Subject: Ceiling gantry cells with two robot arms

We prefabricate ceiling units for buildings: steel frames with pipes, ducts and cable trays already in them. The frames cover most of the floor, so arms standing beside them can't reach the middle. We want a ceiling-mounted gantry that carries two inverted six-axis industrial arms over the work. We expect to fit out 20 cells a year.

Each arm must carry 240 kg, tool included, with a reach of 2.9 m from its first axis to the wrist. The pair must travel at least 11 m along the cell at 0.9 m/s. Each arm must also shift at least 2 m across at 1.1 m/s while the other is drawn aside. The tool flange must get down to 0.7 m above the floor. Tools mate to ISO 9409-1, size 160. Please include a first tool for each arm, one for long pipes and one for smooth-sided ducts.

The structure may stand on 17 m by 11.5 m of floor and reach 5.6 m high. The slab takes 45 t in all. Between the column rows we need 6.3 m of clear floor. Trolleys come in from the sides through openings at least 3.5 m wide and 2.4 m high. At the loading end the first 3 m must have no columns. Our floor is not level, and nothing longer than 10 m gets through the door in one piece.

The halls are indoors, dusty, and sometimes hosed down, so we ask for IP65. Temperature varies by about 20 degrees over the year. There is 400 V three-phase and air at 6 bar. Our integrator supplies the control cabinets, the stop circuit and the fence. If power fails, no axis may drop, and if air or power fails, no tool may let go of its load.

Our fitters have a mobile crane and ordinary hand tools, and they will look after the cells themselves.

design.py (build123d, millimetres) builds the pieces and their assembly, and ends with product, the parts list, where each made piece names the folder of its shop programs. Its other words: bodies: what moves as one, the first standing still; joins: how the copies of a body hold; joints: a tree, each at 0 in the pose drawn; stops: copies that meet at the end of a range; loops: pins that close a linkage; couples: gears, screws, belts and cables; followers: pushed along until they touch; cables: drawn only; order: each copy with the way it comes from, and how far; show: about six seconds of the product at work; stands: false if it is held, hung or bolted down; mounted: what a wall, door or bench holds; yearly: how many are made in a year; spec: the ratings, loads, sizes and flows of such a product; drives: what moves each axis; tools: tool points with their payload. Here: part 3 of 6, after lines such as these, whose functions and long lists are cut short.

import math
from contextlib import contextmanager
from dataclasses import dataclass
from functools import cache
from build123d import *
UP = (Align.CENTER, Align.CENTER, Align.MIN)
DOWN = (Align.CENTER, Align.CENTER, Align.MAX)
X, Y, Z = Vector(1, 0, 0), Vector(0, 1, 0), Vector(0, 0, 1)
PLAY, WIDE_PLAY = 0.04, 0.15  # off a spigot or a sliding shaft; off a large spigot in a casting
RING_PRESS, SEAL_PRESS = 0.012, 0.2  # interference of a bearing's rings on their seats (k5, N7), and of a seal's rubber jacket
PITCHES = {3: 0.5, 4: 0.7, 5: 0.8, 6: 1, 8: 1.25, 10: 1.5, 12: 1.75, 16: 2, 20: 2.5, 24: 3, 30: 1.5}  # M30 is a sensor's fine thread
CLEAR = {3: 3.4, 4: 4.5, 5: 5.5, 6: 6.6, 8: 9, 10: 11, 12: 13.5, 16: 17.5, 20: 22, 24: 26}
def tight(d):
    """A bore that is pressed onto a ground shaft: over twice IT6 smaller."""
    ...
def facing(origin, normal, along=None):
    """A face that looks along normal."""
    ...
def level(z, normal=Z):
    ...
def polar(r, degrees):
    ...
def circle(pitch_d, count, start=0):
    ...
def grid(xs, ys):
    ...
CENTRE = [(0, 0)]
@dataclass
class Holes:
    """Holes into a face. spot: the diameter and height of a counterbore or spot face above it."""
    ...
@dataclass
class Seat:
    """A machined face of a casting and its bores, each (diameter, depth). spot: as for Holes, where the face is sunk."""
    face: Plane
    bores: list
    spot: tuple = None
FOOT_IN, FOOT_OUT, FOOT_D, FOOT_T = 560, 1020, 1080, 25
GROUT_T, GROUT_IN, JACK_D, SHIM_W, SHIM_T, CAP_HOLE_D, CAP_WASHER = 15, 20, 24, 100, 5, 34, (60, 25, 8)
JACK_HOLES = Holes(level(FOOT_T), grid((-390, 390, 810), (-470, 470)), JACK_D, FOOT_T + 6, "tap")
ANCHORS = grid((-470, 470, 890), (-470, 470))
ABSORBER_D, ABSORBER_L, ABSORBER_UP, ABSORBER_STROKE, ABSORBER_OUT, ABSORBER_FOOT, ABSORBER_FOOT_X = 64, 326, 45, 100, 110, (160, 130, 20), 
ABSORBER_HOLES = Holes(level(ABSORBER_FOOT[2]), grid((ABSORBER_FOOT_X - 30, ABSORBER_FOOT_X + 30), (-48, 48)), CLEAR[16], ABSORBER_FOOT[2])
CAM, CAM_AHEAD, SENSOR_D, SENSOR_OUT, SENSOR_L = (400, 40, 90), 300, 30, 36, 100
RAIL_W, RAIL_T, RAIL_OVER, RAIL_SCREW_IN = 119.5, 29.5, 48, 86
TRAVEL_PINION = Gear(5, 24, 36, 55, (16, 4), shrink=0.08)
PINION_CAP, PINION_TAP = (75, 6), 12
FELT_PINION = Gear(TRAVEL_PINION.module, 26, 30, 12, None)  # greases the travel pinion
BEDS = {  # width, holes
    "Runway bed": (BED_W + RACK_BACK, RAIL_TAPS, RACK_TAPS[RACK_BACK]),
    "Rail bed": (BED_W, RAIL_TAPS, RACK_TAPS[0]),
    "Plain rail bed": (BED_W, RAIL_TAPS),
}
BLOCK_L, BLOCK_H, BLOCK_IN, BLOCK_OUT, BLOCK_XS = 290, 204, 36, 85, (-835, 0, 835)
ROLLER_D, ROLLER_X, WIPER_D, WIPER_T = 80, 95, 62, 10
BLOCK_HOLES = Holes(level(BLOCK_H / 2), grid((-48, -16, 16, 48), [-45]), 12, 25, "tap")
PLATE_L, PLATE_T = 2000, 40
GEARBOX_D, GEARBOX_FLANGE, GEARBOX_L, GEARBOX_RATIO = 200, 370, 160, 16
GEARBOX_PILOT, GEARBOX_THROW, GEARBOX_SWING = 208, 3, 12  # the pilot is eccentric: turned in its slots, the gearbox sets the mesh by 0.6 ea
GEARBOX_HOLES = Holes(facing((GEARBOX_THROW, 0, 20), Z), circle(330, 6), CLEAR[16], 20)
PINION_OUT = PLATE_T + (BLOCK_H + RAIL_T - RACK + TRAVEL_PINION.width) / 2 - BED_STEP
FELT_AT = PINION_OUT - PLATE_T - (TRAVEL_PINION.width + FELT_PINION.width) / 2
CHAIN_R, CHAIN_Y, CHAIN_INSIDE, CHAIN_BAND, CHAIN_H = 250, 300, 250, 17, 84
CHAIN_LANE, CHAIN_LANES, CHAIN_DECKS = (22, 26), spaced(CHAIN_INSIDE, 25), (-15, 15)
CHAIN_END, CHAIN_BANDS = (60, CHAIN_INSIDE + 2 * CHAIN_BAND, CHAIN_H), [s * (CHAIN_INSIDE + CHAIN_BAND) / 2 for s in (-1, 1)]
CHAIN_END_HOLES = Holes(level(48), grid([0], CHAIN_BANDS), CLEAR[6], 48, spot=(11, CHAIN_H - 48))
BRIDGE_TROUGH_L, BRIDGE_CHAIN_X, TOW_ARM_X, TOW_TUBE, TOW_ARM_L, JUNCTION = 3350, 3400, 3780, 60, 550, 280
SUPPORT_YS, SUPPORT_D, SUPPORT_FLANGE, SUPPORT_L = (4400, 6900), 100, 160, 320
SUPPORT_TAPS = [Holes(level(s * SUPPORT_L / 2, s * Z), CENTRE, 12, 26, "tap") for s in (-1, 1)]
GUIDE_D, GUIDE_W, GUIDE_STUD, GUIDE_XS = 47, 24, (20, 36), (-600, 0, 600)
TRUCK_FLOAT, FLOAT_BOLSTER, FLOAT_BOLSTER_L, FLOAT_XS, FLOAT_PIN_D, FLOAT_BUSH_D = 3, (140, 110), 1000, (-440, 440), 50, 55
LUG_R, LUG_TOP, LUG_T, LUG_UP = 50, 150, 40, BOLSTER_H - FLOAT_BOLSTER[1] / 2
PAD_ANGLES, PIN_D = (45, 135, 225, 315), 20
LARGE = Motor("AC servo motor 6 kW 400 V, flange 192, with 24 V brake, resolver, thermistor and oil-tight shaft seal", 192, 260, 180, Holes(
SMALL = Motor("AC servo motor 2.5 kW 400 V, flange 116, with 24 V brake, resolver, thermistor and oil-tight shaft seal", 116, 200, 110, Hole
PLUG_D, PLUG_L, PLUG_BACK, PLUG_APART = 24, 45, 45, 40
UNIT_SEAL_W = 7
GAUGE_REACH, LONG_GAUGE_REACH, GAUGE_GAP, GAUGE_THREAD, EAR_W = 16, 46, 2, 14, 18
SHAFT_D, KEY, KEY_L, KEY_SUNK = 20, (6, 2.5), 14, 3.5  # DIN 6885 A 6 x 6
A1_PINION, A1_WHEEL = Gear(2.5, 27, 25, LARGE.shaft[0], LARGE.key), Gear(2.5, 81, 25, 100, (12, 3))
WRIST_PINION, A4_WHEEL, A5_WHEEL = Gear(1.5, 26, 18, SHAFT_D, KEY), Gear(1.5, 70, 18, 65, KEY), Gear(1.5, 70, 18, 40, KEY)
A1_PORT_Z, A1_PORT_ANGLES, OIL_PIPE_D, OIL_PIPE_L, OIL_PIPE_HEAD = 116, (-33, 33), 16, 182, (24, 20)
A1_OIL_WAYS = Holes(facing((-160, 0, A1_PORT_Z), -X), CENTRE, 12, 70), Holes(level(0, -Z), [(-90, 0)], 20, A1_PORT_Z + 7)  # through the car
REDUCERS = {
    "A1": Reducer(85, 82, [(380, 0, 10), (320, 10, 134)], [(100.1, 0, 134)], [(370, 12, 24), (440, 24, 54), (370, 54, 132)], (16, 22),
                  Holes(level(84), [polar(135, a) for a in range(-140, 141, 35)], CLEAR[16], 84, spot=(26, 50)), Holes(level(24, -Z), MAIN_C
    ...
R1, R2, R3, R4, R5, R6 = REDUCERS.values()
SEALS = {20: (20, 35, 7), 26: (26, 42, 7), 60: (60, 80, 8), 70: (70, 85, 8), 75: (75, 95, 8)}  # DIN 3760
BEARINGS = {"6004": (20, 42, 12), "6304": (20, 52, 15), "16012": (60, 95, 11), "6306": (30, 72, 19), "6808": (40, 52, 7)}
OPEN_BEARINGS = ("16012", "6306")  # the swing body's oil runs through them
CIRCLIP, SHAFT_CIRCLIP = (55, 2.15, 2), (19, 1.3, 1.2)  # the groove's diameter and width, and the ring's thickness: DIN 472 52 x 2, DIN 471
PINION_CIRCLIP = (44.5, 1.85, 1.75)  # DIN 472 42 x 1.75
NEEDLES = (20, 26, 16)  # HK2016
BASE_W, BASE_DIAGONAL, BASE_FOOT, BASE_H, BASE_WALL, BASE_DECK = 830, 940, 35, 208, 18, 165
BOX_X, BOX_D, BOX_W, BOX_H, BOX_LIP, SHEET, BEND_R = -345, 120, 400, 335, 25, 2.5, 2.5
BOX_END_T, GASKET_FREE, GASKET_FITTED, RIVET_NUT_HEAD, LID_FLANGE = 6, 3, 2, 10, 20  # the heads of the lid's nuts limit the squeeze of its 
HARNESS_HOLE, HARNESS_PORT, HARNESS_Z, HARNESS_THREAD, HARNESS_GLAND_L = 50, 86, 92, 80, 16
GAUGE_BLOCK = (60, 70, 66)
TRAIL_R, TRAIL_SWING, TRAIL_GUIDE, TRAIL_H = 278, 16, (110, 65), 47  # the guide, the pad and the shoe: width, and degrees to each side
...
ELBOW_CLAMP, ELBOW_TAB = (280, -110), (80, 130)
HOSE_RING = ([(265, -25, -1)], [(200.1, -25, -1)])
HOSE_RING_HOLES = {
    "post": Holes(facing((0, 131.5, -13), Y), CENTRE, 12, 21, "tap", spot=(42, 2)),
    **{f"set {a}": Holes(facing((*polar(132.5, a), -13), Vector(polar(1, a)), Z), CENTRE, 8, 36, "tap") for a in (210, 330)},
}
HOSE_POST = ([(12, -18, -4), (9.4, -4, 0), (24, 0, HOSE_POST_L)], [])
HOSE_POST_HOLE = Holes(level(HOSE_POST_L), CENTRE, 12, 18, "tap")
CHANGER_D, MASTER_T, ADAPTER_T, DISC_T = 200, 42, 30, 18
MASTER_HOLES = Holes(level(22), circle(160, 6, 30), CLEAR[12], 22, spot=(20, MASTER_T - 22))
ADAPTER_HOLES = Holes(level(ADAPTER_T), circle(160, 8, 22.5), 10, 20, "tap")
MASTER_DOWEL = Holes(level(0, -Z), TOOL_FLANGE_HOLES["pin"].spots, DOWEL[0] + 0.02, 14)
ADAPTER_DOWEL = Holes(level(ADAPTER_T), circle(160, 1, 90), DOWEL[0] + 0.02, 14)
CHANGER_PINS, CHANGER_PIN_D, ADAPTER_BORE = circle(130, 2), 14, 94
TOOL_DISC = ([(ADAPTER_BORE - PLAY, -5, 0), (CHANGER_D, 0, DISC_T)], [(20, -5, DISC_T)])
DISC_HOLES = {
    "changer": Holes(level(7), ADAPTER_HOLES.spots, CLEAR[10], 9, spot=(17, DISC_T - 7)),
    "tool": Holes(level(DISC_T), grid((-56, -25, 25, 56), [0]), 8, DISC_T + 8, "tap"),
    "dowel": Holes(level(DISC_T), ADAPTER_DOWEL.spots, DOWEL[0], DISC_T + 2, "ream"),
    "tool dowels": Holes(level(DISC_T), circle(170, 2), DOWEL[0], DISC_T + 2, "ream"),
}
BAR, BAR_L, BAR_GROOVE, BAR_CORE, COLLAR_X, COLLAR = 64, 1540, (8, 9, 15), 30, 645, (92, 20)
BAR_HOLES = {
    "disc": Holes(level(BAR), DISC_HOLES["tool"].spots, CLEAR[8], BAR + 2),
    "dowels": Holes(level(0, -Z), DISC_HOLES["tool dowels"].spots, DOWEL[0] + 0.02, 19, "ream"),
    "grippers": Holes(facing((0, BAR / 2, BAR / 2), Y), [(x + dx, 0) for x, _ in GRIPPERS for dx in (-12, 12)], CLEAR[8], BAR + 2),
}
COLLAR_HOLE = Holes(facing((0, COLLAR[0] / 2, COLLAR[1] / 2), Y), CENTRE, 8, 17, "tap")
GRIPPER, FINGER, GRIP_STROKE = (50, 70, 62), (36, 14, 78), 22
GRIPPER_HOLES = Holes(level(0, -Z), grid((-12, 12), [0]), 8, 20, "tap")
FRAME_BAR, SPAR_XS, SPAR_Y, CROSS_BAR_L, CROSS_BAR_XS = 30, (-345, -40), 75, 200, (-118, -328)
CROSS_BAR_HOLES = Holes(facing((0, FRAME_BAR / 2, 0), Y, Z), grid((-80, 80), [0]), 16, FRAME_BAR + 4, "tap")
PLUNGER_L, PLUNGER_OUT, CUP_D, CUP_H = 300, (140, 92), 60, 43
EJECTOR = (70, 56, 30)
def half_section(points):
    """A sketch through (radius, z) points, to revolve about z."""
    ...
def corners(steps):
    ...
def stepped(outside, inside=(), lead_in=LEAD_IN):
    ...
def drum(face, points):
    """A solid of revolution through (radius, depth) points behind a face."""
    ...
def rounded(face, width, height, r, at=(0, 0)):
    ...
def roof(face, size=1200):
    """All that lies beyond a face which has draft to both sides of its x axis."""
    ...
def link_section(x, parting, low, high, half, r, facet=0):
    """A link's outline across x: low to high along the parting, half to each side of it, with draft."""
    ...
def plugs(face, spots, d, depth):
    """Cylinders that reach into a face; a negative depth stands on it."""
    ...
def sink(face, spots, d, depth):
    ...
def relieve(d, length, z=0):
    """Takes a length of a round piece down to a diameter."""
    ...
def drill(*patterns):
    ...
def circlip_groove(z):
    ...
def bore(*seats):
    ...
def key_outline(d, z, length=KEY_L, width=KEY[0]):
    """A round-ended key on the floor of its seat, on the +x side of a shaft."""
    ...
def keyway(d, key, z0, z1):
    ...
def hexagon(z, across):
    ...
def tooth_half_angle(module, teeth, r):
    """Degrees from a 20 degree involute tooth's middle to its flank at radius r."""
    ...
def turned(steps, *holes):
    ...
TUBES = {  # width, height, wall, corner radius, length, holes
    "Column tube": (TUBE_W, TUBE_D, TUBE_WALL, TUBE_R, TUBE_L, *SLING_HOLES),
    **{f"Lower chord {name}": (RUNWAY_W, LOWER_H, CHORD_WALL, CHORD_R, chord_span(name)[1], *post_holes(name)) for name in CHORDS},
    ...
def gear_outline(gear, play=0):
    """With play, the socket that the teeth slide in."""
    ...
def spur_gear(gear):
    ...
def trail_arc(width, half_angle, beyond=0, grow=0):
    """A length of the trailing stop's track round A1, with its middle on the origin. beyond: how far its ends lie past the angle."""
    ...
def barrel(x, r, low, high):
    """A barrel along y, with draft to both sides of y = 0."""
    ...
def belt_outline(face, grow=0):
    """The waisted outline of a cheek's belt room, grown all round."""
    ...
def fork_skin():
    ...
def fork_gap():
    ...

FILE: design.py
@cache
def fork_room():
    with BuildPart() as room:
        with Locations(facing((CROSS_X, 0, 0), Y)):
            Cylinder(*FORK_ROOM)
        add(drum(FORK_SEATS["A4"].face, NECK_ROOM))
    return room.part


def make_fork():
    with BuildPart() as fork:
        add(fork_skin())
        add([fork_gap(), fork_room()], mode=Mode.SUBTRACT)
        for side in (-1, 1):
            extrude(belt_outline(FORK_SEATS[f"A5 {side}"].face), FORK_HALF - BELT_FLOOR, mode=Mode.SUBTRACT)
        bore(*FORK_SEATS.values())
        drill(*FORK_HOLES.values())
    return fork.part


def cover_dome(rows):
    with BuildPart() as dome:
        loft([belt_outline(level(z), grow) for z, grow in rows], ruled=True)
    return dome.part


def make_belt_cover():
    with BuildPart() as cover:
        add(cover_dome(COVER_ROWS))
        add(cover_dome(COVER_ROOM), mode=Mode.SUBTRACT)
        drill(COVER_HOLES)
    return cover.part


@cache
def swing_skin():
    d, back, front = SWING_FLANGE
    with BuildPart() as skin:
        add(drum(SWING_SEATS["A6"].face, [(d / 2, 0), (d / 2, front - back + 1)]))
        add(roof(facing((back, 0, 0), -X, Z)), mode=Mode.SUBTRACT)
        loft([link_section(x, Z, low, high, half, r) for x, low, high, half, r in SWING_ROWS])
        add(barrel(0, SWING_R, -SWING_HALF, SWING_HALF))
    return skin.part


def make_swing_body():
    with BuildPart() as body:
        add(swing_skin())
        bore(*SWING_SEATS.values())
        drill(*SWING_HOLES.values())
    return body.part


# ================================ Arm: gears, shafts and turned pieces ================================

def make_a1_pinion():
    return spur_gear(A1_PINION)


def make_a1_wheel():
    return spur_gear(A1_WHEEL)


def make_wrist_pinion():
    return spur_gear(WRIST_PINION)


def make_a4_wheel():
    return spur_gear(A4_WHEEL)


def make_a5_wheel():
    return spur_gear(A5_WHEEL)


def plain_shaft(length):
    return ([(SHAFT_D, 0, length)], []), (14, length - 9)


def long_shaft(wheel_x):
    steps, keyseats = plain_shaft(wheel_x + WRIST_PINION.width - SHAFT_REAR)
    return steps, keyseats[1:]


def cross_shaft(mitre):
    """Its collar is the seal's land: 52 HRC, plunge-ground."""
    toe, (inner, outer), end = mitre[2], CROSS_BEARINGS, PULLEY_AT + PULLEY_L
    return ([(SHAFT_D, toe, inner + 12), (26, inner + 12, outer), (SHAFT_D, outer, end)], []), (toe + 9, end - 11)


SHAFTS = {  # steps, and the middles of the keyseats
    "A4 shaft": long_shaft(A4_WHEEL_X),
    "A5 shaft": long_shaft(A5_WHEEL_X),
    "A6 shaft": plain_shaft(CROSS_X - SMALL_MITRE[2] - A6_SHAFT_REAR),
    "A5 tube": (A5_TUBE, (9, TUBE_LENGTH - 11)),
    "A5 cross shaft": cross_shaft(LARGE_MITRE),
    "A6 cross shaft": cross_shaft(SMALL_MITRE),
}
PINION_STOP = [(HOUSING_X + PINION_BEARINGS[0] - SHAFT_REAR, -1)]
SHAFT_STOPS = {  # where a circlip's face stops a hub, and the side that the circlip lies on
    "A4 shaft": PINION_STOP,
    "A5 shaft": PINION_STOP,
    "A6 shaft": [(COUPLING_L / 2 - 1, 1), (CROSS_X - SMALL_MITRE[3] - A6_SHAFT_REAR, -1)],
}


def make_shaft(name):
    steps, keyseats = SHAFTS[name]
    with BuildPart() as shaft:
        revolve(stepped(*steps), Axis.Z)
        for z in keyseats:
            extrude(key_outline(steps[0][0][0], z), KEY_SUNK, mode=Mode.SUBTRACT)
        for z, side in SHAFT_STOPS.get(name, []):
            relieve(*SHAFT_CIRCLIP[:2], min(z, z + side * SHAFT_CIRCLIP[1]))
    return shaft.part


def make_long_shaft(name):
    with BuildPart() as shaft:
        add(make_shaft(name))
        drill(SPLINE_SOCKET)
        extrude(gear_outline(QUILL_SPLINE, SPLINE_PLAY), SPLINE_DEPTH, dir=Z, mode=Mode.SUBTRACT)
        Cone(SPLINE_MOUTH / 2, 0, SPLINE_MOUTH / 2, align=UP, mode=Mode.SUBTRACT)
    return shaft.part


def make_motor_quill():
    (d, start, end), (neck_d, neck_l) = QUILL[-1], QUILL_NECK
    with BuildPart() as quill:
        revolve(stepped(QUILL), Axis.Z)
        with BuildSketch(level(start)):
            Circle(d)
            Circle(neck_d / 2, mode=Mode.SUBTRACT)
        extrude(amount=neck_l, mode=Mode.SUBTRACT)
        with BuildSketch(level(end)):
            Circle(d)
            add(gear_outline(QUILL_SPLINE), mode=Mode.SUBTRACT)
        extrude(amount=start + neck_l - end, mode=Mode.SUBTRACT)
        with Locations(level(end, -Z)):
            Cone(QUILL_CENTRE / 2, 0, QUILL_CENTRE / 2 / math.tan(math.radians(30)), align=UP, mode=Mode.SUBTRACT)
        relieve(*SHAFT_CIRCLIP[:2], QUILL_GROOVE)
        bore(QUILL_HUB)
        drill(QUILL_PILOT, QUILL_RELIEF)
        keyway(SHAFT_D, KEY, 0, QUILL_RELIEF.face.origin.Z)
    return quill.part


def spacer_steps(name):
    d, start, end = SPACERS[name]
    return [(26 if d == SHAFT_D else 43, 0, end - start)], [(d + 0.1, 0, end - start)]


def make_spacer(name):
    return turned((*spacer_steps(name), 0.1))


def make_steady_sleeve():
    return turned(STEADY)


def make_coupling():
    """Tight in its first half, and a keyed push fit in its second, so that the motor draws out."""
    with BuildPart() as sleeve:
        revolve(stepped(*COUPLING), Axis.Z)
        sink(level(COUPLING_L), CENTRE, SHAFT_D, COUPLING_L / 2)
        keyway(SHAFT_D, KEY, 0, COUPLING_L)
    return sleeve.part


def bearing_holder(steps, *holes):
    with BuildPart() as holder:
        revolve(stepped(*steps), Axis.Z)
        circlip_groove(HOLDER_GROOVE)
        drill(*holes)
    return holder.part


def make_bearing_cartridge():
    return bearing_holder(CARTRIDGE, CARTRIDGE_HOLES)


def make_trunnion():
    return bearing_holder(TRUNNION, TRUNNION_HOLES, TRUNNION_GAUGE)


def make_cable_tube():
    return turned(CABLE_TUBE)


def make_motor_flange():
    return turned(MOTOR_FLANGE, *MOTOR_FLANGE_HOLES.values())


def make_tool_flange():
    return turned(TOOL_FLANGE, *TOOL_FLANGE_HOLES.values())


BALANCER_PIN = ([(PIN_OD, -PIN_SUNK, EYE_W)], [(CLEAR[16], -PIN_SUNK, EYE_W)])
BALANCER_CAP = ([(EYE_D, 0, 10)], [(CLEAR[16], 0, 10)])


def make_balancer_pin():
    return turned(BALANCER_PIN)


def make_balancer_cap():
    return turned(BALANCER_CAP)


def make_gauge_block():
    with BuildPart() as block:
        Box(*GAUGE_BLOCK, align=UP)
        drill(*GAUGE_BLOCK_HOLES.values())
    return block.part

def make_trailing_guide():
    with BuildPart() as guide:
        extrude(trail_arc(*TRAIL_GUIDE), TRAIL_H)
        extrude(trail_arc(*TRAIL_POCKET), DOG_SHOE_H + DOG_PLAY, mode=Mode.SUBTRACT)
        extrude(trail_arc(*TRAIL_SLOT), TRAIL_H, mode=Mode.SUBTRACT)
        drill(*TRAIL_HOLES.values())
    return guide.part


def make_trailing_dog():
    with BuildPart() as dog:
        extrude(trail_arc(*DOG_SHOE), DOG_SHOE_H)
        revolve(stepped([(DOG_D, 0, DOG_H)]), Axis.Z)
    return dog.part


# ================================ Arm: boxes and hose package ================================

def bent_profile(face, width, depth):
    """A closed band of sheet with four bends, standing on the face's x axis."""
    with BuildSketch(face) as band:
        with Locations((0, depth / 2)):
            RectangleRounded(width, depth, BEND_R + SHEET)
            RectangleRounded(width - 2 * SHEET, depth - 2 * SHEET, BEND_R, mode=Mode.SUBTRACT)
    return band.sketch


BOX_HOLES = {
    "harness": Holes(level(0, -Z), [(0, BASE_FOOT + BOX_H / 2 - HARNESS_Z)], HARNESS_THREAD + 0.5, SHEET + 1),
    "board": Holes(facing((0, BOARD_UP, 0), -Z), BOARD_HOLES, 5.4, SHEET + 1),
    "foot": Holes(facing((0, -BOX_H / 2, 50), -Y), [(y, 0) for _, y in BASE_HOLES["box"].spots], CLEAR[8], SHEET + 1),
    "lid": Holes(level(BOX_D), LID_SCREWS, 7, SHEET + 1),
}
LID_W, LID_D = BOX_W + 2 * (SHEET + BEND_R), BOX_D + GASKET_FITTED + SHEET


def make_connector_box():
    with BuildPart() as box:
        extrude(bent_profile(Plane.YZ, BOX_H, BOX_D), BOX_W / 2 - BOX_END_T, both=True)
        with Locations((0, 0, BOX_D)):
            Box(BOX_W, BOX_H - 2 * BOX_LIP, 4 * SHEET, mode=Mode.SUBTRACT)
        drill(*BOX_HOLES.values())
    return box.part


def make_box_end():
    with BuildPart() as plate:  # welded on all round
        extrude(rounded(Plane.XY, BOX_H, BOX_D, BEND_R + SHEET), BOX_END_T)
    return plate.part


def make_box_seal():
    with BuildPart() as seal:  # one closed frame on the lips and the ends
        with BuildSketch():
            Rectangle(BOX_W, BOX_H - 2 * (BEND_R + SHEET))
            Rectangle(BOX_W - 2 * BOX_END_T, BOX_H - 2 * BOX_LIP, mode=Mode.SUBTRACT)
            with Locations(*LID_SCREWS):
                Circle(RIVET_NUT_HEAD / 2 + 0.5, mode=Mode.SUBTRACT)
        extrude(amount=GASKET_FREE)
    return seal.part


def make_connector_lid():
    with BuildPart() as lid:
        extrude(bent_profile(Plane.XZ, LID_W, 2 * LID_FLANGE), BOX_H / 2, both=True)
        split(bisect_by=level(LID_FLANGE), keep=Keep.BOTTOM)
        sink(level(SHEET), LID_SCREWS, CLEAR[5], SHEET)
        for x, y, d in SOCKETS.values():
            sink(level(SHEET), [(x, y)], d + 0.5, SHEET)
    return lid.part


def make_resolver_board():
    with BuildPart() as board:
        Box(BOARD_W, BOARD_H, BOARD_T, align=UP)
        sink(level(BOARD_T), BOARD_HOLES, 3.2, BOARD_T)
    return board.part


def hose_box_outline(z, grow):
    with BuildSketch(level(z)) as outline:
        Polygon(*HOSE_BOX, align=None)
        offset(amount=grow, kind=Kind.INTERSECTION)
        fillet(outline.vertices(), HOSE_BOX_R + grow)
    return outline.sketch


HOSE_PLATE_TAPS = Holes(level(HOSE_PLATE_T), HOSE_BOX_SCREWS, 5, HOSE_PLATE_T + 2, "tap")
HOSE_COVER_HOLES = Holes(level(HOSE_BOX_WALL), HOSE_BOX_SCREWS, CLEAR[5], HOSE_BOX_WALL + 1)


def make_hose_box_plate():
    with BuildPart() as plate:
        extrude(hose_box_outline(0, HOSE_BOX_RIM), HOSE_PLATE_T)
        extrude(rounded(Plane.XY, *ELBOW_TAB, 15, (ELBOW_CLAMP[0], ELBOW_CLAMP[1] + 40)), HOSE_PLATE_T)
        sink(level(HOSE_PLATE_T), [*FOREARM_HOLES["box"].spots, ELBOW_CLAMP], CLEAR[12], HOSE_PLATE_T)
        drill(HOSE_PLATE_TAPS)
    return plate.part


def hose_box_dome(wall):
    height = HOSE_BOX_H - wall
    with BuildPart() as dome:
        extrude(hose_box_outline(0, -wall), height, taper=HOSE_BOX_DRAFT)
        fillet(dome.edges().group_by(Axis.Z)[-1], 12 - wall)
    return dome.part


def make_hose_box_cover():
    with BuildPart() as cover:
        extrude(hose_box_outline(0, HOSE_BOX_RIM), HOSE_BOX_WALL)
        add(hose_box_dome(0))
        rim = cover.faces().filter_by(Plane.XY).sort_by(Axis.Z)[1]
        fillet(rim.inner_wires()[0].edges(), 2.5)
        add(hose_box_dome(HOSE_BOX_WALL), mode=Mode.SUBTRACT)
        drill(HOSE_OUTLET, HOSE_INLET, HOSE_COVER_HOLES)
    return cover.part


def make_hose_ring():
    return turned(HOSE_RING, *HOSE_RING_HOLES.values())


def make_hose_post():
    return turned(HOSE_POST, HOSE_POST_HOLE)


# ================================ Tools ================================

def make_tool_disc():
    return turned(TOOL_DISC, *DISC_HOLES.values())


def bar_outline():
    """The corners of the extruded bar, two grooves in each side."""
    width, depth, off = BAR_GROOVE
    side = [(-BAR / 2, -BAR / 2)] + [(at + dx * width / 2, dy * depth - BAR / 2) for at in (-off, off) for dx, dy in ((-1, 0), (-1, 1), (1, 1), (1, 0))]
    return [tuple(Vector(point).rotate(Axis.Z, turn))[:2] for turn in (0, 90, 180, 270) for point in side]


def make_gripper_bar():
    with BuildPart() as bar:
        with BuildSketch(facing((0, 0, BAR / 2), X)):
            Polygon(*bar_outline(), align=None)
            Rectangle(BAR_CORE, BAR_CORE, mode=Mode.SUBTRACT)
        extrude(amount=BAR_L / 2, both=True)
        drill(*BAR_HOLES.values())
    return bar.part


def make_bar_collar():
    with BuildPart() as collar:
        with BuildSketch():
            RectangleRounded(COLLAR[0], COLLAR[0], 14)
            Rectangle(BAR + 0.6, BAR + 0.6, mode=Mode.SUBTRACT)
        extrude(amount=COLLAR[1])
        drill(COLLAR_HOLE)
    return collar.part


def make_suction_spar():
    with BuildPart() as spar:
        Box(FRAME_BAR, FRAME_BAR, SPAR_XS[1] - SPAR_XS[0], align=UP)
    return spar.part


def make_suction_cross_bar():
    with BuildPart() as bar:
        Box(FRAME_BAR, FRAME_BAR, CROSS_BAR_L)
        drill(CROSS_BAR_HOLES)
    return bar.part


# ================================ Bought pieces ================================

CAP_HEADS = {3: (5.5, 2.5), 5: (8.5, 4), 6: (10, 5), 8: (13, 6), 10: (16, 8), 12: (18, 10), 16: (24, 14)}  # ISO 4762
ANCHOR_L, STUD_L, SET_SCREW_L, PIN_L, SOCKET_L = 110, 16, 30, 70, 60
SPACER_TAP, RIVET_NUT_TAP = Holes(level(SPACER_H), CENTRE, 3, 7, "tap"), Holes(level(GASKET_FITTED), CENTRE, 5, 16, "tap")


def make_cap_screw(d, length):
    head, key = CAP_HEADS[d]
    with BuildPart() as screw:
        revolve(stepped([(d, -length, 0), (head, 0, d)], lead_in=0.3), Axis.Z)
        extrude(hexagon(d, key), -0.55 * d, mode=Mode.SUBTRACT)
    return screw.part


def make_hexagon_bolt(length):
    with BuildPart() as bolt:
        revolve(stepped([(24, -length, 1)]), Axis.Z)
        extrude(hexagon(0, 36), 15)
    return bolt.part


def nut(d, across, height):
    with BuildPart() as piece:
        extrude(hexagon(0, across), height)
        sink(level(height), CENTRE, d, height)
    return piece.part


def make_nut():
    return nut(24, 36, 21.5)


def make_lock_nut(d):
    return nut(d, d + 9, 6)


def make_board_spacer():
    return turned(([(BOX_HOLES["board"].d + 0.06, -SHEET, 0), (7, 0, SPACER_H)], [], 0.1), SPACER_TAP)


def make_rivet_nut():
    shank = BOX_HOLES["lid"].d + 0.06  # as it is set, without its bulge
    return turned(([(shank, -17, 0), (RIVET_NUT_HEAD, 0, GASKET_FITTED)], [], 0.1), RIVET_NUT_TAP)


def make_washer():
    return turned(([(30, 0, 3)], [(17, 0, 3)], 0.1))


def make_cap_washer():
    outside, inside, thickness = CAP_WASHER
    return turned(([(outside, 0, thickness)], [(inside, 0, thickness)]))


def make_earth_stud():
    with BuildPart() as stud:
        revolve(stepped([(8, -12, 0), (18, 0, 4), (8, 4, 22)], lead_in=0.3), Axis.Z)
        extrude(hexagon(4, 13), 13)
    return stud.part


def make_set_screw():
    with BuildPart() as screw:
        revolve(stepped([(8, -SET_SCREW_L, 0)], lead_in=1), Axis.Z)
        extrude(hexagon(0, 4), -4, mode=Mode.SUBTRACT)
    return screw.part


def make_locating_pin():
    return turned(([(PIN_D, 0, PIN_L)], [], 2))


def make_diamond_pin():
    with BuildPart() as pin:
        add(make_locating_pin())
        with BuildSketch(level(PIN_L)):
            Circle(PIN_D)
            Polygon((7, 0), (0, 14), (-7, 0), (0, -14), align=None, mode=Mode.SUBTRACT)
        extrude(amount=-25, mode=Mode.SUBTRACT)
    return pin.part


def make_dowel():
    return turned(([(DOWEL[0], 0, DOWEL[1])], [], 1))


def make_diamond_dowel():
    """Its upper half is relieved along x."""
    d, length = DOWEL
    side = [(DIAMOND_LAND / 2, -d / 2), (DIAMOND_WAIST / 2, 0), (DIAMOND_LAND / 2, d / 2)]
    with BuildSketch() as head:
        Polygon(*side, *[(-x, -y) for x, y in side], align=None)
        Circle((d - PLAY) / 2, mode=Mode.INTERSECT)
    with BuildPart() as dowel:
        add(make_dowel())
        with BuildSketch(level(length)):
            Circle(d)
            add(head.sketch, mode=Mode.SUBTRACT)
        extrude(amount=-length / 2, mode=Mode.SUBTRACT)
    return dowel.part


def make_trailing_pad():
    with BuildPart() as pad:  # its three straight segments are drawn as one arc
        extrude(trail_arc(*TRAIL_PAD), DOG_SHOE_H)
    return pad.part


def make_key():
    with BuildPart() as key:
        with BuildSketch():
            SlotOverall(KEY_L, KEY[0])
        extrude(amount=KEY_SUNK + KEY[1])
    return key.part


def make_anchor():
    with BuildPart() as anchor:
        revolve(stepped([(36, -GROUT_T, FOOT_T), (80, FOOT_T, FOOT_T + 12), (36, FOOT_T + 12, ANCHOR_L)]), Axis.Z)
        extrude(hexagon(FOOT_T + 12, 55), 31)
        extrude(Rot(0, 0, 30) * hexagon(FOOT_T + 43, 55), 18)
    return anchor.part


def make_jack_screw():
    with BuildPart() as screw:
        revolve(stepped([(JACK_D, -FOOT_T - GROUT_T, 0)], lead_in=2), Axis.Z)
        extrude(hexagon(0, 12), -15, mode=Mode.SUBTRACT)
    return screw.part


def make_grout_bed():
    with BuildPart() as bed:
        extrude(rounded(Plane.XY, FOOT_IN + FOOT_OUT - 2 * GROUT_IN, FOOT_D - 2 * GROUT_IN, 10, ((FOOT_OUT - FOOT_IN) / 2, 0)), -GROUT_T)
        sink(level(0), ANCHORS, 36, GROUT_T)
        sink(level(0), JACK_HOLES.spots, JACK_D, GROUT_T)
    return bed.part


def raceway(size, play=0):
    """Between a bearing's rings; the balls are drawn as a rib on the outer ring"""
    d, outside, width = BEARINGS[size]
    land, groove = (d + (outside - d) * share + 2 * play for share in (0.32, 0.17))
    start, end = width / 4 + play, 3 * width / 4 - play
    return [(land, 0, start), (groove, start, end), (land, end, width)]


def make_inner_ring(size):
    d, _, width = BEARINGS[size]
    return turned((raceway(size), [(d - RING_PRESS, 0, width)], 0.3))


def make_outer_ring(size):
    _, outside, width = BEARINGS[size]
    return turned(([(outside + RING_PRESS, 0, width)], raceway(size, 0.05), 0.3))


def make_needle_bearing():
    d, outside, width = NEEDLES
    return turned(([(outside + 0.03, 0, width)], [(d + PLAY, 0, width)]))


def make_shaft_seal(d):
    """Its open side, which faces the oil, looks along +z."""
    _, outside, width = SEALS[d]
    lip, r = d / 2 - SEAL_PRESS, (outside + SEAL_PRESS) / 2
    with BuildPart() as seal:
        revolve(half_section([(lip + 1, 0), (r - 0.6, 0), (r, 1), (r, width), (r - 2, width), (r - 2, 2), (lip + 3, 2), (lip + 3, width - 1), (lip, width - 2)]), Axis.Z)
    return seal.part


def circlip(outside, inside, thickness, gap):
    with BuildPart() as clip:
        with BuildSketch():
            Circle(outside / 2)
            Circle(inside / 2, mode=Mode.SUBTRACT)
            Rectangle(outside, gap, align=(Align.MIN, Align.CENTER), mode=Mode.SUBTRACT)
        extrude(amount=thickness)
    return clip.part


def make_circlip():
    return circlip(CIRCLIP[0], CIRCLIP[0] - 8, CIRCLIP[2], 12)


def make_pinion_circlip():
    return circlip(PINION_CIRCLIP[0], PINION_CIRCLIP[0] - 8, PINION_CIRCLIP[2], 10)


def make_shaft_circlip():
    return circlip(SHAFT_CIRCLIP[0] + 5.2, SHAFT_CIRCLIP[0], SHAFT_CIRCLIP[2], 3)


def fitted_key(d, middle, length, key):
    extrude(key_outline(d, middle, length, key[0]), KEY_SUNK + key[1])


def motor_rooms(motor):
    """Diameter, from and to of the rotor, the brake and the resolver."""
    size, length = motor.square, motor.length
    return (size / 2, 25, length - 85), (size * 0.7, length - 75, length - 40), (motor.shaft[0] + 40, length - 32, length - 8)


def make_motor_stator(motor):
    size, length, flange = motor.square, motor.length, motor.holes.depth
    with BuildPart() as stator:
        with BuildSketch():
            Rectangle(size, size)
            Circle(size * 0.65, mode=Mode.INTERSECT)
        extrude(amount=length - 35)
        sink(level(flange), motor.holes.spots, 2.2 * motor.holes.d, -length)
        with Locations(level(flange)), PolarLocations(size * 0.56, 4, 45):
            Box(size, size, length, align=(Align.MIN, Align.CENTER, Align.MIN), mode=Mode.SUBTRACT)
        revolve(stepped([(size * 0.8, length - 45, length)], lead_in=8), Axis.Z)
        revolve(stepped([(motor.pilot - WIDE_PLAY, -4, 1)]), Axis.Z)
        for side, d in ((-1, motor.plug), (1, PLUG_D)):  # keyed plugs: power and resolver
            add(plugs(level(length - PLUG_BACK), [(size / 2 + d / 2 - 2, side * PLUG_APART / 2)], d, PLUG_L))
        sink(level(-4, -Z), CENTRE, motor.seal, UNIT_SEAL_W)
        for (d, z0, z1), gap in zip(motor_rooms(motor), (1, 0, 0)):
            sink(level(z1 + gap / 5), CENTRE, d + gap, z1 - z0 + gap * 0.4)
        sink(level(length - 8), CENTRE, motor.shaft[0] + 0.1, length)
        drill(motor.holes)
    return stator.part


def make_motor_rotor(motor):
    (d, out), (core, z0, z1) = motor.shaft, motor_rooms(motor)[0]
    with BuildPart() as rotor:
        revolve(stepped([(d, -out, z0), (core, z0, z1), (d, z1, motor.length - 9)]), Axis.Z)
        fitted_key(d, -out / 2 - 2, out - 10, motor.key)
    return rotor.part


def make_motor_brake(motor):
    d, z0, z1 = motor_rooms(motor)[1]
    return turned(([(d, z0, z1)], [(motor.shaft[0] + 0.4, z0, z1)]))


def make_motor_resolver(motor):
    d, z0, z1 = motor_rooms(motor)[2]
    return turned(([(d, z0, z1)], [(motor.shaft[0] + 0.6, z0, z1)]))


def make_motor_seal(motor):
    return turned(([(motor.seal, -4, UNIT_SEAL_W - 4)], [(motor.shaft[0], -4, UNIT_SEAL_W - 4)]))


def reducer_rings(reducer):
    """The lip seals and the two main bearings: each one's name, where it begins, and its width."""
    start, end, width = reducer.case[0][1], min(reducer.case[-1][2], reducer.carrier[-1][2]), reducer.bearing[1]
    return [("lip seal", start + 1, 6), ("main bearing", start + 9, width), ("main bearing", end - 9 - reducer.gallery - width, width)] + [("lip seal", end - 7, 6)] * reducer.sealed


def input_seal(reducer):
    """Its outside and its inside, where the input shaft leaves the carrier's back."""
    d, end = round(reducer.bores[-1][0]), min(reducer.carrier[-1][2], reducer.shaft[-1][2])
    return [(d + 20, end - UNIT_SEAL_W, end)], [(d, end - UNIT_SEAL_W, end)]


def case_holes(reducer):
    return [reducer.case_holes, *reducer.oil, *([reducer.ear.hole] if reducer.ear else [])]


def make_reducer_case(reducer):
    d, height = reducer.carrier[-1][0], reducer.bearing[0]
    with BuildPart() as case:
        revolve(stepped([(size - WIDE_PLAY, z0, z1) for size, z0, z1 in reducer.case]), Axis.Z)
        if reducer.closed:
            sink(level(0, -Z), CENTRE, d + 1, reducer.carrier[-1][2] + 1)
            sink(level(0, -Z), CENTRE, reducer.shaft[-1][0] + 0.1, reducer.shaft[-1][2] + 0.2)
        else:
            sink(level(0, -Z), CENTRE, d + 1, reducer.case[-1][2])
        for _, z, length in reducer_rings(reducer):
            sink(level(z), CENTRE, d + 2 * height, -length)
        if reducer.gallery:
            sink(level(reducer.case[-1][2] - 9), CENTRE, d + height, reducer.gallery)
        flange, z0, z1 = reducer.case[0]
        for angle in reducer.lugs:
            with Locations(Rot(0, 0, angle) * Pos(flange / 2 + 24, 0, z0 + 2)):
                Box(56, 40, z1 - z0 - 4, align=UP)
                with Locations(facing((28, 0, (z1 - z0 - 4) / 2), X)):
                    Cylinder(18, 6)
        if reducer.ear:
            with BuildSketch(Plane.XZ.rotated((0, 0, reducer.ear.angle))):
                Polygon(*reducer.ear.outline, align=None)
            extrude(amount=EAR_W / 2, both=True)
        drill(*case_holes(reducer))
    return case.part


def make_reducer_carrier(reducer):
    with BuildPart() as carrier:
        revolve(stepped(reducer.carrier), Axis.Z)
        relieve(reducer.carrier[0][0] - WIDE_PLAY, PILOT_DEPTH + 1)
        for d, z0, z1 in reducer.bores:
            sink(level(z1), CENTRE, d, z1 - z0)
        if reducer.sealed:
            (d, z, _), = input_seal(reducer)[0]
            sink(level(z), CENTRE, d, z - reducer.carrier[-1][2])
        if reducer.gallery:
            drill(*A1_OIL_WAYS)
        drill(reducer.carrier_holes)
    return carrier.part


def make_reducer_input(reducer):
    d, middle, length, key = reducer.key
    with BuildPart() as shaft:
        revolve(stepped(reducer.shaft), Axis.Z)
        for size, z0, z1 in reducer.shaft_bores:
            sink(level(z1), CENTRE, size, z1 - z0)
        if d == LARGE.shaft[0]:
            keyway(d, key, middle - length / 2, middle + length / 2)
        else:
            fitted_key(*reducer.key)
    return shaft.part


def make_main_bearing(reducer):
    d, (height, width) = reducer.carrier[-1][0], reducer.bearing
    return turned(([(d + 2 * height, 0, width)], [(d + 0.1, 0, width)]))


def make_lip_seal(reducer):
    d = reducer.carrier[-1][0]
    return turned(([(d + 2 * reducer.bearing[0], 0, 6)], [(d, 0, 6)]))


def make_input_seal(reducer):
    return turned(input_seal(reducer))


def mitre_teeth(module, teeth, z):
    """The teeth of a mitre gear, cut square to its axis at z from the apex; spiral, drawn straight"""
    cone, like = module * teeth / math.sqrt(2), teeth * math.sqrt(2)
    flank = [(z * math.tan(math.pi / 4 + math.atan(h * module / cone)), tooth_half_angle(module, like, cone + h * module) * math.sqrt(2)) for h in (-1.15, 0, 1)]
    tooth = [(r, -half) for r, half in flank] + flank[::-1]
    return Face(Wire.make_polygon([(*polar(r, 360 * k / teeth + half), z) for k in range(teeth) for r, half in tooth]))


def make_mitre_gear(size, d=SHAFT_D):
    module, teeth, toe, back, hub = size
    heel, depth, r = module * teeth / 2, 1.5 * module, tight(d) / 2
    with BuildPart() as gear:
        loft([mitre_teeth(module, teeth, z) for z in (toe - 3 * depth, back + 1)], ruled=True, clean=False)
        blank = [(r, toe), (toe - depth, toe), (toe + depth, toe - 2 * depth), (heel + depth, heel - depth), (heel - depth, heel + depth), (hub / 2, heel + depth), (hub / 2, back), (r, back)]
        revolve(half_section(blank), Axis.Z, mode=Mode.INTERSECT, clean=False)
        keyway(d, KEY, toe, back)
    return gear.part


def make_pulley():
    with BuildPart() as pulley:
        revolve(stepped([(2 * PULLEY_R + 8, 0, 2), (2 * PULLEY_R, 2, PULLEY_L)], [(tight(SHAFT_D), 0, PULLEY_L)]), Axis.Z)
        sink(level(PULLEY_L), PULLEY_GAPS, PULLEY_GAP_D, PULLEY_L - 2)
        keyway(SHAFT_D, KEY, 0, PULLEY_L)
    return pulley.part


def belt_loop(grow):
    """The belt's way round both pulleys and the idler, grown outward."""
    with BuildSketch() as loop:
        Polygon((CROSS_X, 0), (0, 0), TENSIONER_AT, align=None)
        offset(amount=PULLEY_R + grow)
    return loop.sketch


def make_belt():
    with BuildPart() as belt:
        with BuildSketch(level((PULLEY_L - BELT_W) / 2)):
            add(belt_loop(BELT_T))
            add(belt_loop(0), mode=Mode.SUBTRACT)
        extrude(amount=BELT_W)
    return belt.part


def make_belt_tensioner():
    start = PULLEY_AT - BELT_FLOOR + 2
    with BuildPart() as idler:  # its wheel is drawn in one with its hub
        revolve(stepped([(28, 0, start), (2 * PULLEY_R, start, TENSIONER_H)]), Axis.Z)
        sink(level(TENSIONER_H), PULLEY_GAPS, PULLEY_GAP_D, TENSIONER_H - start)
        sink(level(TENSIONER_H), [(-TENSIONER_THROW, 0)], CLEAR[10], TENSIONER_H)
    return idler.part


def make_roller_block():
    rollers = grid((-ROLLER_X, ROLLER_X), [s * (RAIL_T + 0.1 + ROLLER_D) / 2 for s in (-1, 1)])
    with BuildPart() as block:
        extrude(rounded(facing((0, BLOCK_IN, 0), -Y), BLOCK_L, BLOCK_H, 14), BLOCK_IN + BLOCK_OUT - 28)
        front = facing((0, -BLOCK_OUT, 0), -Y)
        add(plugs(front, rollers, ROLLER_D + 6, 28))
        extrude(rounded(front.offset(-4), 84, BLOCK_H, 6), -24)
        add(plugs(front, [(0, 55)], 60, 4))
        with BuildSketch(front), Locations((0, 55)):
            RegularPolygon(12, 6)
        extrude(amount=-8, mode=Mode.SUBTRACT)
        with Locations((0, -4, 0)):
            Box(BLOCK_L, BLOCK_OUT, RAIL_T + 8, align=(Align.CENTER, Align.MIN, Align.CENTER), mode=Mode.SUBTRACT)
        add(plugs(facing((0, 3, 0), -Y), rollers, ROLLER_D, BLOCK_IN - 6))
        add(plugs(level(RAIL_T / 2 - 2), [(0, -30.05)], 60, RAIL_T - 4))  # runs on the rail's edge
        for side in (-1, 1):  # wipers, which spread grease on the rail
            with BuildSketch(facing((side * BLOCK_L / 2, 0, 0), side * X)):
                Circle(WIPER_D / 2)
                with Locations((-0.2, 0)):
                    Rectangle(WIPER_D, RAIL_T + 0.4, align=(Align.MIN, Align.CENTER), mode=Mode.SUBTRACT)
            extrude(amount=WIPER_T)
        drill(BLOCK_HOLES)
    return block.part


def make_guide_roller():
    d, length = GUIDE_STUD  # its ring is drawn in one with its stud
    with BuildPart() as roller:
        revolve(stepped([(d, -length, 0), (30, 0, 1.5), (GUIDE_D, 1.5, 1.5 + GUIDE_W)]), Axis.Z)
        extrude(hexagon(1.5 + GUIDE_W, 10), -8, mode=Mode.SUBTRACT)
    return roller.part


def make_float_bush():
    return turned(([(FLOAT_BUSH_D + 0.04, 0, LUG_T)], [(FLOAT_PIN_D + 0.06, 0, LUG_T)]))


def make_gearbox_case():
    with BuildPart() as case:
        revolve(stepped([(GEARBOX_D, -100, 0), (GEARBOX_FLANGE, 0, 20), (250, 20, 50), (150, 50, GEARBOX_L)]), Axis.Z)
        for turn in range(0, 180, 30):
            with BuildSketch(Plane.XZ.rotated((0, 0, turn))):
                Polygon((-118, 50), (118, 50), (88, GEARBOX_L - 35), (-88, GEARBOX_L - 35), align=None)
        extrude(amount=5, both=True)
        extrude(rounded(level(GEARBOX_L), 215, 215, 35), -35)
        add(plugs(level(0), [(GEARBOX_THROW, 0)], GEARBOX_PILOT - 2 * PLAY, 15))
        with BuildSketch(GEARBOX_HOLES.face), PolarLocations(0, len(GEARBOX_HOLES.spots)):
            SlotArc(Edge.make_circle(GEARBOX_HOLES.spots[0][0], start_angle=-GEARBOX_SWING, end_angle=GEARBOX_SWING), GEARBOX_HOLES.d)
        extrude(amount=-GEARBOX_HOLES.depth, mode=Mode.SUBTRACT)
        bore(Seat(level(GEARBOX_L), [(LARGE.pilot, PILOT_DEPTH), (60.1, 100.5), (120.1, 255.2), (70.1, 260)]))
        drill(GEARBOX_TAPS)
    return case.part


GEARBOX_TAPS = Holes(level(GEARBOX_L), LARGE.holes.spots, 12, 26, "tap")
OUTPUT_TAP = Holes(level(0.5 - PINION_OUT, -Z), CENTRE, PINION_TAP, 28, "tap")


def make_gearbox_input():
    floor = GEARBOX_L - LARGE.shaft[1] - 2
    with BuildPart() as shaft:
        revolve(stepped([(30, 20, 60), (60, 60, GEARBOX_L - 10)]), Axis.Z)
        sink(level(floor), CENTRE, LARGE.shaft[0], -LARGE.shaft[1])
        keyway(LARGE.shaft[0], LARGE.key, floor, GEARBOX_L)
    return shaft.part


def make_gearbox_output():
    gear = TRAVEL_PINION
    with BuildPart() as shaft:
        revolve(stepped([(gear.shaft, OUTPUT_TAP.face.origin.Z, gear.width - PINION_OUT), (70, gear.width - PINION_OUT, -95), (120, -95, 59.3)]), Axis.Z)
        sink(level(59.3), CENTRE, 30.1, 40)
        fitted_key(gear.shaft, gear.width / 2 - PINION_OUT, gear.width - 4, gear.key)
        drill(OUTPUT_TAP)
    return shaft.part


def make_felt_pinion():
    with BuildPart() as wheel:
        extrude(gear_outline(FELT_PINION), FELT_PINION.width, dir=Z)
        sink(level(FELT_PINION.width), CENTRE, FELT_PINION.shaft + 0.1, FELT_PINION.width)
    return wheel.part


def make_felt_axle():
    start, end = FELT_AT - 0.2, FELT_AT + FELT_PINION.width + 0.2
    return turned(([(12, -20, 0), (30, 0, start), (FELT_PINION.shaft, start, end), (24, end, end + 3)], []))


def make_shock_absorber():
    length, width, height = ABSORBER_FOOT
    with BuildPart() as absorber:  # drawn in one, with its rod out
        extrude(rounded(Plane.XY, length, width, 8, (ABSORBER_FOOT_X, 0)), height)
        with Locations(*grid((ABSORBER_FOOT_X - 65, ABSORBER_FOOT_X + 65), [0])):
            Box(30, 90, 85, align=UP)
        steps = [(48, 0, 20), (20, 20, 20 + ABSORBER_STROKE), (ABSORBER_D, 20 + ABSORBER_STROKE, ABSORBER_L)]
        add(drum(facing((0, 0, ABSORBER_UP), X), corners(steps)))
        drill(ABSORBER_HOLES)
    return absorber.part


def make_travel_sensor():
    tip = -PLATE_T - SENSOR_OUT
    with BuildPart() as sensor:
        revolve(stepped([(SENSOR_D, tip, 12), (14, 12, tip + SENSOR_L)]), Axis.Z)
        extrude(hexagon(0, 36), 5)
    return sensor.part


def make_chain_bracket():
    with BuildPart() as bracket:
        Box(*CHAIN_END, align=UP)
        with BuildSketch(Plane.YZ), Locations((0, CHAIN_H / 2)), Locations(*grid(CHAIN_LANES, CHAIN_DECKS)):
            Rectangle(*CHAIN_LANE)
        extrude(amount=CHAIN_END[0], both=True, mode=Mode.SUBTRACT)
        drill(CHAIN_END_HOLES)
    return bracket.part


def make_support_roller():
    tread, end = CHAIN_END[1] / 2 + 3, SUPPORT_L / 2  # its roller is drawn in one with its axle
    half = [(SUPPORT_D / 2, tread), (SUPPORT_FLANGE / 2, end - 7), (SUPPORT_FLANGE / 2, end - 3), (12, end - 3), (12, end), (0, end)]
    with BuildPart() as roller:
        revolve(half_section([(r, -z) for r, z in half[::-1]] + half), Axis.Z)
        drill(*SUPPORT_TAPS)
    return roller.part


def make_buffer(d, height, stud, stud_length=20):
    return turned(([(stud, -stud_length, 0), (d, 0, height)], [], min(1.5, stud / 8)))


def make_lubricator():
    with BuildPart() as pump:
        revolve(stepped([(16, -STUD_L, 0), (130, 0, 12), (70, 12, 110)], lead_in=1), Axis.Z)
        extrude(rounded(level(30), 130, 60, 10), 50)
        extrude(rounded(level(110), 105, 110, 10), 140)
        with Locations(facing((0, 0, 195), Y)):
            Cylinder(36, 130)
        with Locations((0, 65, 195)):
            for size in ((56, 8, 14), (14, 8, 56)):
                Box(*size, mode=Mode.SUBTRACT)
    return pump.part


def make_signal_lamp():
    return turned(([(16, -STUD_L, 0), (110, 0, 12), (40, 12, 50), (92, 50, 150)], [], 2))


def make_junction_box():
    with BuildPart() as box:
        extrude(rounded(Plane.XY, JUNCTION, JUNCTION, 10), 130)
        extrude(rounded(level(130), JUNCTION + 6, JUNCTION + 6, 12), 20)
    return box.part


def make_balancer_barrel():
    with BuildPart() as barrel_:
        revolve(stepped([(50, 40, 75), (BARREL_D, 75, BARREL_L)], lead_in=4), Axis.Z)
        x, y, z = ACCUMULATOR_AT
        with Locations((0, -85, z)):
            Box(200, 140, 50, align=DOWN)
        for side in (-1, 1):  # nitrogen accumulators
            add(drum(facing((side * x, y, z), -Z), ACCUMULATOR))
        sink(level(BARREL_L), CENTRE, ROD_D + 0.1, 40)
        sink(level(BARREL_L - 40), CENTRE, PISTON_D + 0.1, BARREL_L - 125)
        balancer_eye()
    return barrel_.part


def balancer_eye():
    with Locations(Plane.XZ):
        Cylinder(EYE_D / 2 - 5, EYE_W - 12)
        Cylinder(PIN_OD / 2 + 9, EYE_W - 0.4)
        Cylinder(PIN_OD / 2 + 0.02, EYE_W, mode=Mode.SUBTRACT)


def make_balancer_rod():
    with BuildPart() as rod:
        revolve(stepped([(PISTON_D, -ROD_L, 40 - ROD_L), (ROD_D, 40 - ROD_L, -40)]), Axis.Z)
        balancer_eye()
    return rod.part


def make_oil_plug():
    with BuildPart() as plug:
        revolve(stepped([(16, -12, 0), (22, 0, 4)]), Axis.Z)
        extrude(hexagon(4, 8), -7, mode=Mode.SUBTRACT)
    return plug.part


OIL_PIPE_TAP = Holes(level(OIL_PIPE_L), CENTRE, 16, 16, "tap")


def make_oil_pipe():
    head, neck = OIL_PIPE_HEAD[0], OIL_PIPE_L - OIL_PIPE_HEAD[1]
    with BuildPart() as pipe:
        revolve(stepped([(12, -12, 0), (OIL_PIPE_D, 0, neck + 1)]), Axis.Z)
        extrude(hexagon(neck, head), OIL_PIPE_HEAD[1])
        sink(level(OIL_PIPE_L), CENTRE, 7, OIL_PIPE_L + 12)
        drill(OIL_PIPE_TAP)
    return pipe.part


def make_gauge_cartridge(reach):
    return turned(([(3, -reach, -GAUGE_THREAD), (8, -GAUGE_THREAD, 0), (14, 0, 8), (11, 8, 14)], []))


def make_gland(d, outside, length):
    return turned(([(d, -12, 0), (outside, 0, length / 2), (outside - 6, length / 2, length)], [(d - 8, -12, length)], 1))

def make_sealing_washer(port):
    return turned(([(port.d + 12, 0, WASHER_FREE)], [(port.d, 0, WASHER_FREE)], 0.2))


def make_socket(name):
    """A panel socket with its plug on."""
    d = SOCKETS[name][2]
    return turned(([(d, -12, 0), (d + 14, 0, SOCKET_L / 2), (d + 8, SOCKET_L / 2, SOCKET_L)], [], 1))


def make_harness_gland():
    with BuildPart() as gland:
        revolve(stepped([(HARNESS_THREAD, -12, 0), (HARNESS_THREAD + 14, 0, HARNESS_GLAND_L)], lead_in=1), Axis.Z)
        for d, spot in [(MEDIA_D, (0, 0)), *(lead for axis in HARNESS_LAY for lead in zip(LEADS[axis], HARNESS_LAY[axis]))]:
            sink(level(HARNESS_GLAND_L), [spot], d, HARNESS_GLAND_L + 12)
    return gland.part


def make_hose_clamp(d, foot, outside=42):
    with BuildPart() as clamp:
        revolve(stepped([(12, -14, 0), (36, 0, foot - outside + 8)]), Axis.Z)
        with Locations(Plane.YZ.shift_origin((0, 0, foot))):
            Cylinder(outside, 44)
            Box(2 * outside + 24, 26, 30)
            Cylinder(d / 2 + 1, 44, mode=Mode.SUBTRACT)
    return clamp.part


def make_wrist_conduit():
    ribs = [(WRIST_HOSE_D - 4 * (k % 2), 10 * k, 10 * k + 10) for k in range(5, CONDUIT_L // 10)]
    inside_box = [(WRIST_HOSE_D + 7, -CONDUIT_IN, 12 - CONDUIT_IN), (WRIST_HOSE_D, 12 - CONDUIT_IN, 50)]
    return turned((inside_box + ribs, [(WRIST_HOSE_D - 8, -CONDUIT_IN, CONDUIT_L)], 0.8))


def make_hose_guide():
    with BuildPart() as guide:
        revolve(stepped([(GUIDE_THREAD, -12, 0), (94, 0, 18), (88, 18, 36)], lead_in=1), Axis.Z)
        add(plugs(Plane(CONDUIT), CENTRE, WRIST_HOSE_D + 7, GUIDE_IN))
        sink(Plane(CONDUIT).offset(50), CENTRE, WRIST_HOSE_D + 0.4, 100)
    return guide.part


def make_guide_nut():
    with BuildPart() as ring:
        revolve(stepped([(90, 0, 6)], [(GUIDE_THREAD, 0, 6)], 0.3), Axis.Z)
        sink(level(6), circle(90, 4, 45), 4, 6)  # for a hook spanner
    return ring.part


def make_return_spring():
    wire, length = 3, CONDUIT_IN - 12 - GUIDE_IN
    with BuildPart() as spring:
        with BuildLine() as coil:
            Helix((length - wire) / 10, length - wire, (WRIST_HOSE_D + wire + 0.5) / 2, (0, 0, 12 - CONDUIT_IN + wire / 2))
        with BuildSketch(Plane(coil.line @ 0, z_dir=coil.line % 0)):
            Circle(wire / 2)
        sweep(is_frenet=True)
    return spring.part


def make_hose_protector():
    return turned(([(WRIST_HOSE_D + 24, -16, 16)], [(WRIST_HOSE_D, -16, 16)], 4))


def make_changer_master():
    with BuildPart() as master:
        revolve(stepped([(100 - PLAY, -6, 0), (CHANGER_D, 0, MASTER_T), (90, MASTER_T, MASTER_T + 22)]), Axis.Z)
        with Locations((0, 0, MASTER_T + 15)), PolarLocations(39.6, 6):
            Sphere(6)  # locking balls
        with Locations((0, -CHANGER_D / 2 - 12, 2)):
            Box(90, 36, MASTER_T - 2, align=UP)  # air and signal module
        add(plugs(level(MASTER_T), CHANGER_PINS, CHANGER_PIN_D - PLAY, -14))
        drill(MASTER_HOLES, MASTER_DOWEL)
    return master.part


def make_changer_adapter():
    with BuildPart() as adapter:
        revolve(stepped([(CHANGER_D, 0, ADAPTER_T)], [(90.1, 0, 12.5), (94, 12.5, ADAPTER_T)]), Axis.Z)
        with Locations((0, -CHANGER_D / 2 - 12, 0)):
            Box(90, 36, ADAPTER_T - 4, align=UP)  # takes air and signals from the master's module
        sink(level(0, -Z), CHANGER_PINS, CHANGER_PIN_D, 16)
        drill(ADAPTER_HOLES, ADAPTER_DOWEL)
    return adapter.part


def finger(y):
    with Locations((0, y, GRIPPER[2])):
        Box(*FINGER, align=UP)


def make_gripper_body():
    with BuildPart() as body:
        extrude(rounded(Plane.XY, *GRIPPER[:2], 5), GRIPPER[2])
        finger((FINGER[1] - GRIPPER[1]) / 2)
        with Locations((0, 5, GRIPPER[2])):
            Box(16.2, 26 + GRIP_STROKE, 10, align=DOWN, mode=Mode.SUBTRACT)
            with Locations((0, 0, -10)):
                Box(30.2, 26 + GRIP_STROKE, 12.2, align=DOWN, mode=Mode.SUBTRACT)
        drill(GRIPPER_HOLES)
    return body.part


def make_gripper_jaw():
    with BuildPart() as jaw:
        with Locations((0, 0, 0.1)):
            finger(0)
        with Locations((0, 0, GRIPPER[2] - 22.1)):
            Box(30, 26, 12, align=UP)
            Box(16, 26, 22.2, align=UP)
    return jaw.part


def make_spring_plunger(out):
    return turned(([(12, out - PLUNGER_L, -FRAME_BAR - 12), (16, -FRAME_BAR - 12, 0), (28, 0, 14), (20, 14, out - 26), (34, out - 26, out)], [(6, out - PLUNGER_L, out - 11), (13.16, out - 11, out)]))


def make_suction_cup():
    lip = CUP_D / 2
    outside = [(9, 6), (9, 15), (lip - 3, 24), (lip - 3, 27), (16, 36), (lip, CUP_H + 6)]
    with BuildPart() as cup:
        revolve(half_section([(3, -9.5), (6.58, -9.5), (6.58, 0), (9, 0), *outside[1:], *[(r - 3, z) for r, z in outside[::-1]], (3, 6)]), Axis.Z)  # G1/4
    return cup.part


def make_ejector():
    with BuildPart() as ejector:
        extrude(rounded(Plane.XY, *EJECTOR[:2], 6), EJECTOR[2])
        sink(level(EJECTOR[2]), DISC_HOLES["tool"].spots[1:3], CLEAR[8], EJECTOR[2])
    return ejector.part


# ================================ List of pieces ================================

WHITE, ORANGE, DARK = "#f1f1ee paint", "#f26a0c paint", "#2e2e2c paint"
S355, IRON, A356, AL6061 = "structural steel S355", "ductile iron", "aluminium A356", "aluminium 6061-T6"
MADE = [
    (S355, WHITE, [*TUBES, "Foot plate", "Cap plate", "Brace", "Foot gusset", "Cap gusset", "End web", "Near web", "Middle web", "Bulkhead", "Joint plate",
                   "Bearing stiffener", "Bearing post", *BEDS, "Switch cam", "Bridge trough",
                   "Chain trough", "End stop", "Truck plate", "Truck skirt", "Carriage plate", "Mounting pad", "Tow bracket",
                   "Guide holder", "Float lug", "Roller stand", "Bridge bulkhead"]),
    (S355, ORANGE, ["Gauge block"]),
    (S355, "zinc steel", ["Pinion cap", "Cap shim"]),
    (IRON, DARK, ["Base"]),
    (IRON, ORANGE, ["Rotating column", "Upper arm", "Wrist housing", "Swing body"]),
    (A356, ORANGE, ["Forearm", "Fork", "Belt cover"]),
    (AL6061, ORANGE, ["Motor flange"]),
    (AL6061, "aluminium", ["Bearing cartridge", "Steady sleeve", "Hose ring", "Tool disc", "Bar collar", "Suction spar", "Suction cross bar"]),
    (AL6061, DARK, ["Hose box plate"]),
    ("aluminium 6063-T6", "aluminium", ["Gripper bar"]),
    ("ABS", "#3a3b37 plastic", ["Hose box cover"]),
    (S355, DARK, ["Box end"]),
    ("foam", "black rubber", ["Box seal"]),  # closed-cell EPDM, self-adhesive
    ("steel DC01", DARK, ["Connector box", "Connector lid"]),
    ("steel C45", "steel", ["Rail", "Rack", "Coupling", "Trunnion", "Cable tube", *SPACERS]),
    (S355, "blackened steel", ["Trailing guide"]),
    ("steel C45", "zinc steel", ["Hose post"]),
    ("steel C45", "#8a86b4 paint", ["Balancer cap"]),
    ("case-hardening steel 16MnCr5", "steel", ["Travel pinion", "A1 pinion", "A1 wheel", "Wrist pinion", "A4 wheel", "A5 wheel", "Motor quill"]),
    ("hardened shaft steel", "steel", ["A6 shaft", "Float pin"]),
    ("alloy steel 42CrMo4", "steel", ["A4 shaft", "A5 shaft", "A5 tube", "A5 cross shaft", "A6 cross shaft", "Balancer pin"]),
    ("alloy steel 42CrMo4", "blackened steel", ["Tool flange", "Trailing dog"]),
    ("FR4", "green plastic", ["Resolver board"]),
]
PIECES = {name: {"folder": name.lower().replace(" ", "_"), "material": material, "finish": finish} for material, finish, names in MADE for name in names}


def male(d, length, pitch=None, start=0):
    return [{"male": True, "d": d, "pitch": pitch or PITCHES[d], "from": [0, 0, start], "to": [0, 0, -length]}]


def female(*patterns):
    return [{"male": False, "d": holes.d, "pitch": PITCHES[holes.d], "from": at.position, "to": (at * Pos(0, 0, -holes.depth)).position}
            for holes in patterns if holes.kind == "tap" for at in holes.places()]


def bought(piece, name, kg, finish="steel", material="steel", **words):
    PIECES[piece] = {"bought": name, "material": material, "finish": finish, "grams": round(1000 * kg, 1), **words}


PIECES["Hose post"]["threads"] = male(12, 18, start=-4)
PIECES["Hose ring"]["threads"] = female(*HOSE_RING_HOLES.values())
PIECES |= {"Bolt M24x80": {"bought": "ISO4017 M24x80"}, "Bolt M24x90": {"bought": "ISO4017 M24x90"}, "Nut M24": {"bought": "ISO4032 M24"},
           "Washer M16": {"bought": "ISO7089 M16"}, "Set screw": {"bought": f"ISO4026 M8x{SET_SCREW_L}"}, "Locating pin": {"bought": f"ISO2338 {PIN_D}x{PIN_L}"},
           "Dowel": {"bought": "ISO2338 {}x{}".format(*DOWEL)}}
MOTORS = {"Main motor": (LARGE, "#222224 paint"), "Wrist motor": (SMALL, "#222224 paint"), "Travel motor": (LARGE, WHITE)}
for kind, (motor, paint) in MOTORS.items():
    for part, share, finish in (("stator", 0.65, paint), ("rotor", 0.23, "steel"), ("brake", 0.1, "blackened steel"), ("resolver", 0.02, "copper")):
        bought(f"{kind} {part}", motor.name, share * motor.kg, finish)
    bought(f"{kind} seal", motor.name, motor.seal / 4000, "black rubber", "rubber FKM")
for axis, reducer in REDUCERS.items():
    rating = ", {} N m rated, {} N m peak".format(*reducer.torques) if reducer.torques else ""
    sold_as = f"two-stage cycloidal reducer {reducer.ratio}:1{rating}, carrier {reducer.carrier[-1][0]}, {'greased for life' if reducer is R5 else 'oil-filled'}, with main bearings and seals"
    bought(f"{axis} reducer case", sold_as, reducer.case_share * reducer.kg, ORANGE if axis < "A4" else DARK, threads=female(*case_holes(reducer)))
    bought(f"{axis} reducer carrier", sold_as, (0.92 - reducer.case_share) * reducer.kg, "blackened steel", threads=female(reducer.carrier_holes))
    bought(f"{axis} reducer input", sold_as, 0.028 * reducer.kg)
    bought(f"{axis} main bearing", sold_as, 0.025 * reducer.kg)
    bought(f"{axis} lip seal", sold_as, 0.002 * reducer.kg, "black rubber", "rubber FKM")
    if reducer.sealed:
        bought(f"{axis} input seal", sold_as, input_seal(reducer)[0][0][0] / 3000, "black rubber", "rubber FKM")
for (size, sizes), kg in zip(BEARINGS.items(), (0.07, 0.14, 0.28, 0.35, 0.034)):
    grade = size if size in OPEN_BEARINGS else f"{size}-2RS C4"  # C4 keeps some clearance with both rings tight
    for ring, share in (("inner", 0.3), ("outer", 0.7)):
        bought(f"Bearing {size} {ring} ring", "deep groove ball bearing {}, {} x {} x {}".format(grade, *sizes), share * kg)
GEARBOX = f"planetary gearbox {GEARBOX_RATIO}:1, 1200 N m, flange {GEARBOX_FLANGE}"
BALANCER = f"hydropneumatic counterbalance cylinder, pushing, bore {PISTON_D}, stroke 300, rated 250 bar, two accumulators of 2 L, charged to 32.5 kN extended, with bearing eyes"
GRIPPER_UNIT = f"finger gripper with its pneumatic cylinder, bore 32, opened by 6 bar, closed by its spring, stroke {GRIP_STROKE}, 250 N"
WRIST_CONDUIT = f"hose retraction set {WRIST_HOSE_D}: corrugated conduit, guide M80x2, return spring for 350 of pull-out, three protector rings"
bought("Gearbox case", GEARBOX, 38, WHITE, threads=female(GEARBOX_TAPS))
bought("Gearbox input", GEARBOX, 1.5)
bought("Gearbox output", GEARBOX, 12, threads=female(OUTPUT_TAP))
bought("Balancer barrel", BALANCER, 33, "#222224 paint")
bought("Balancer rod", BALANCER, 9, "chrome")
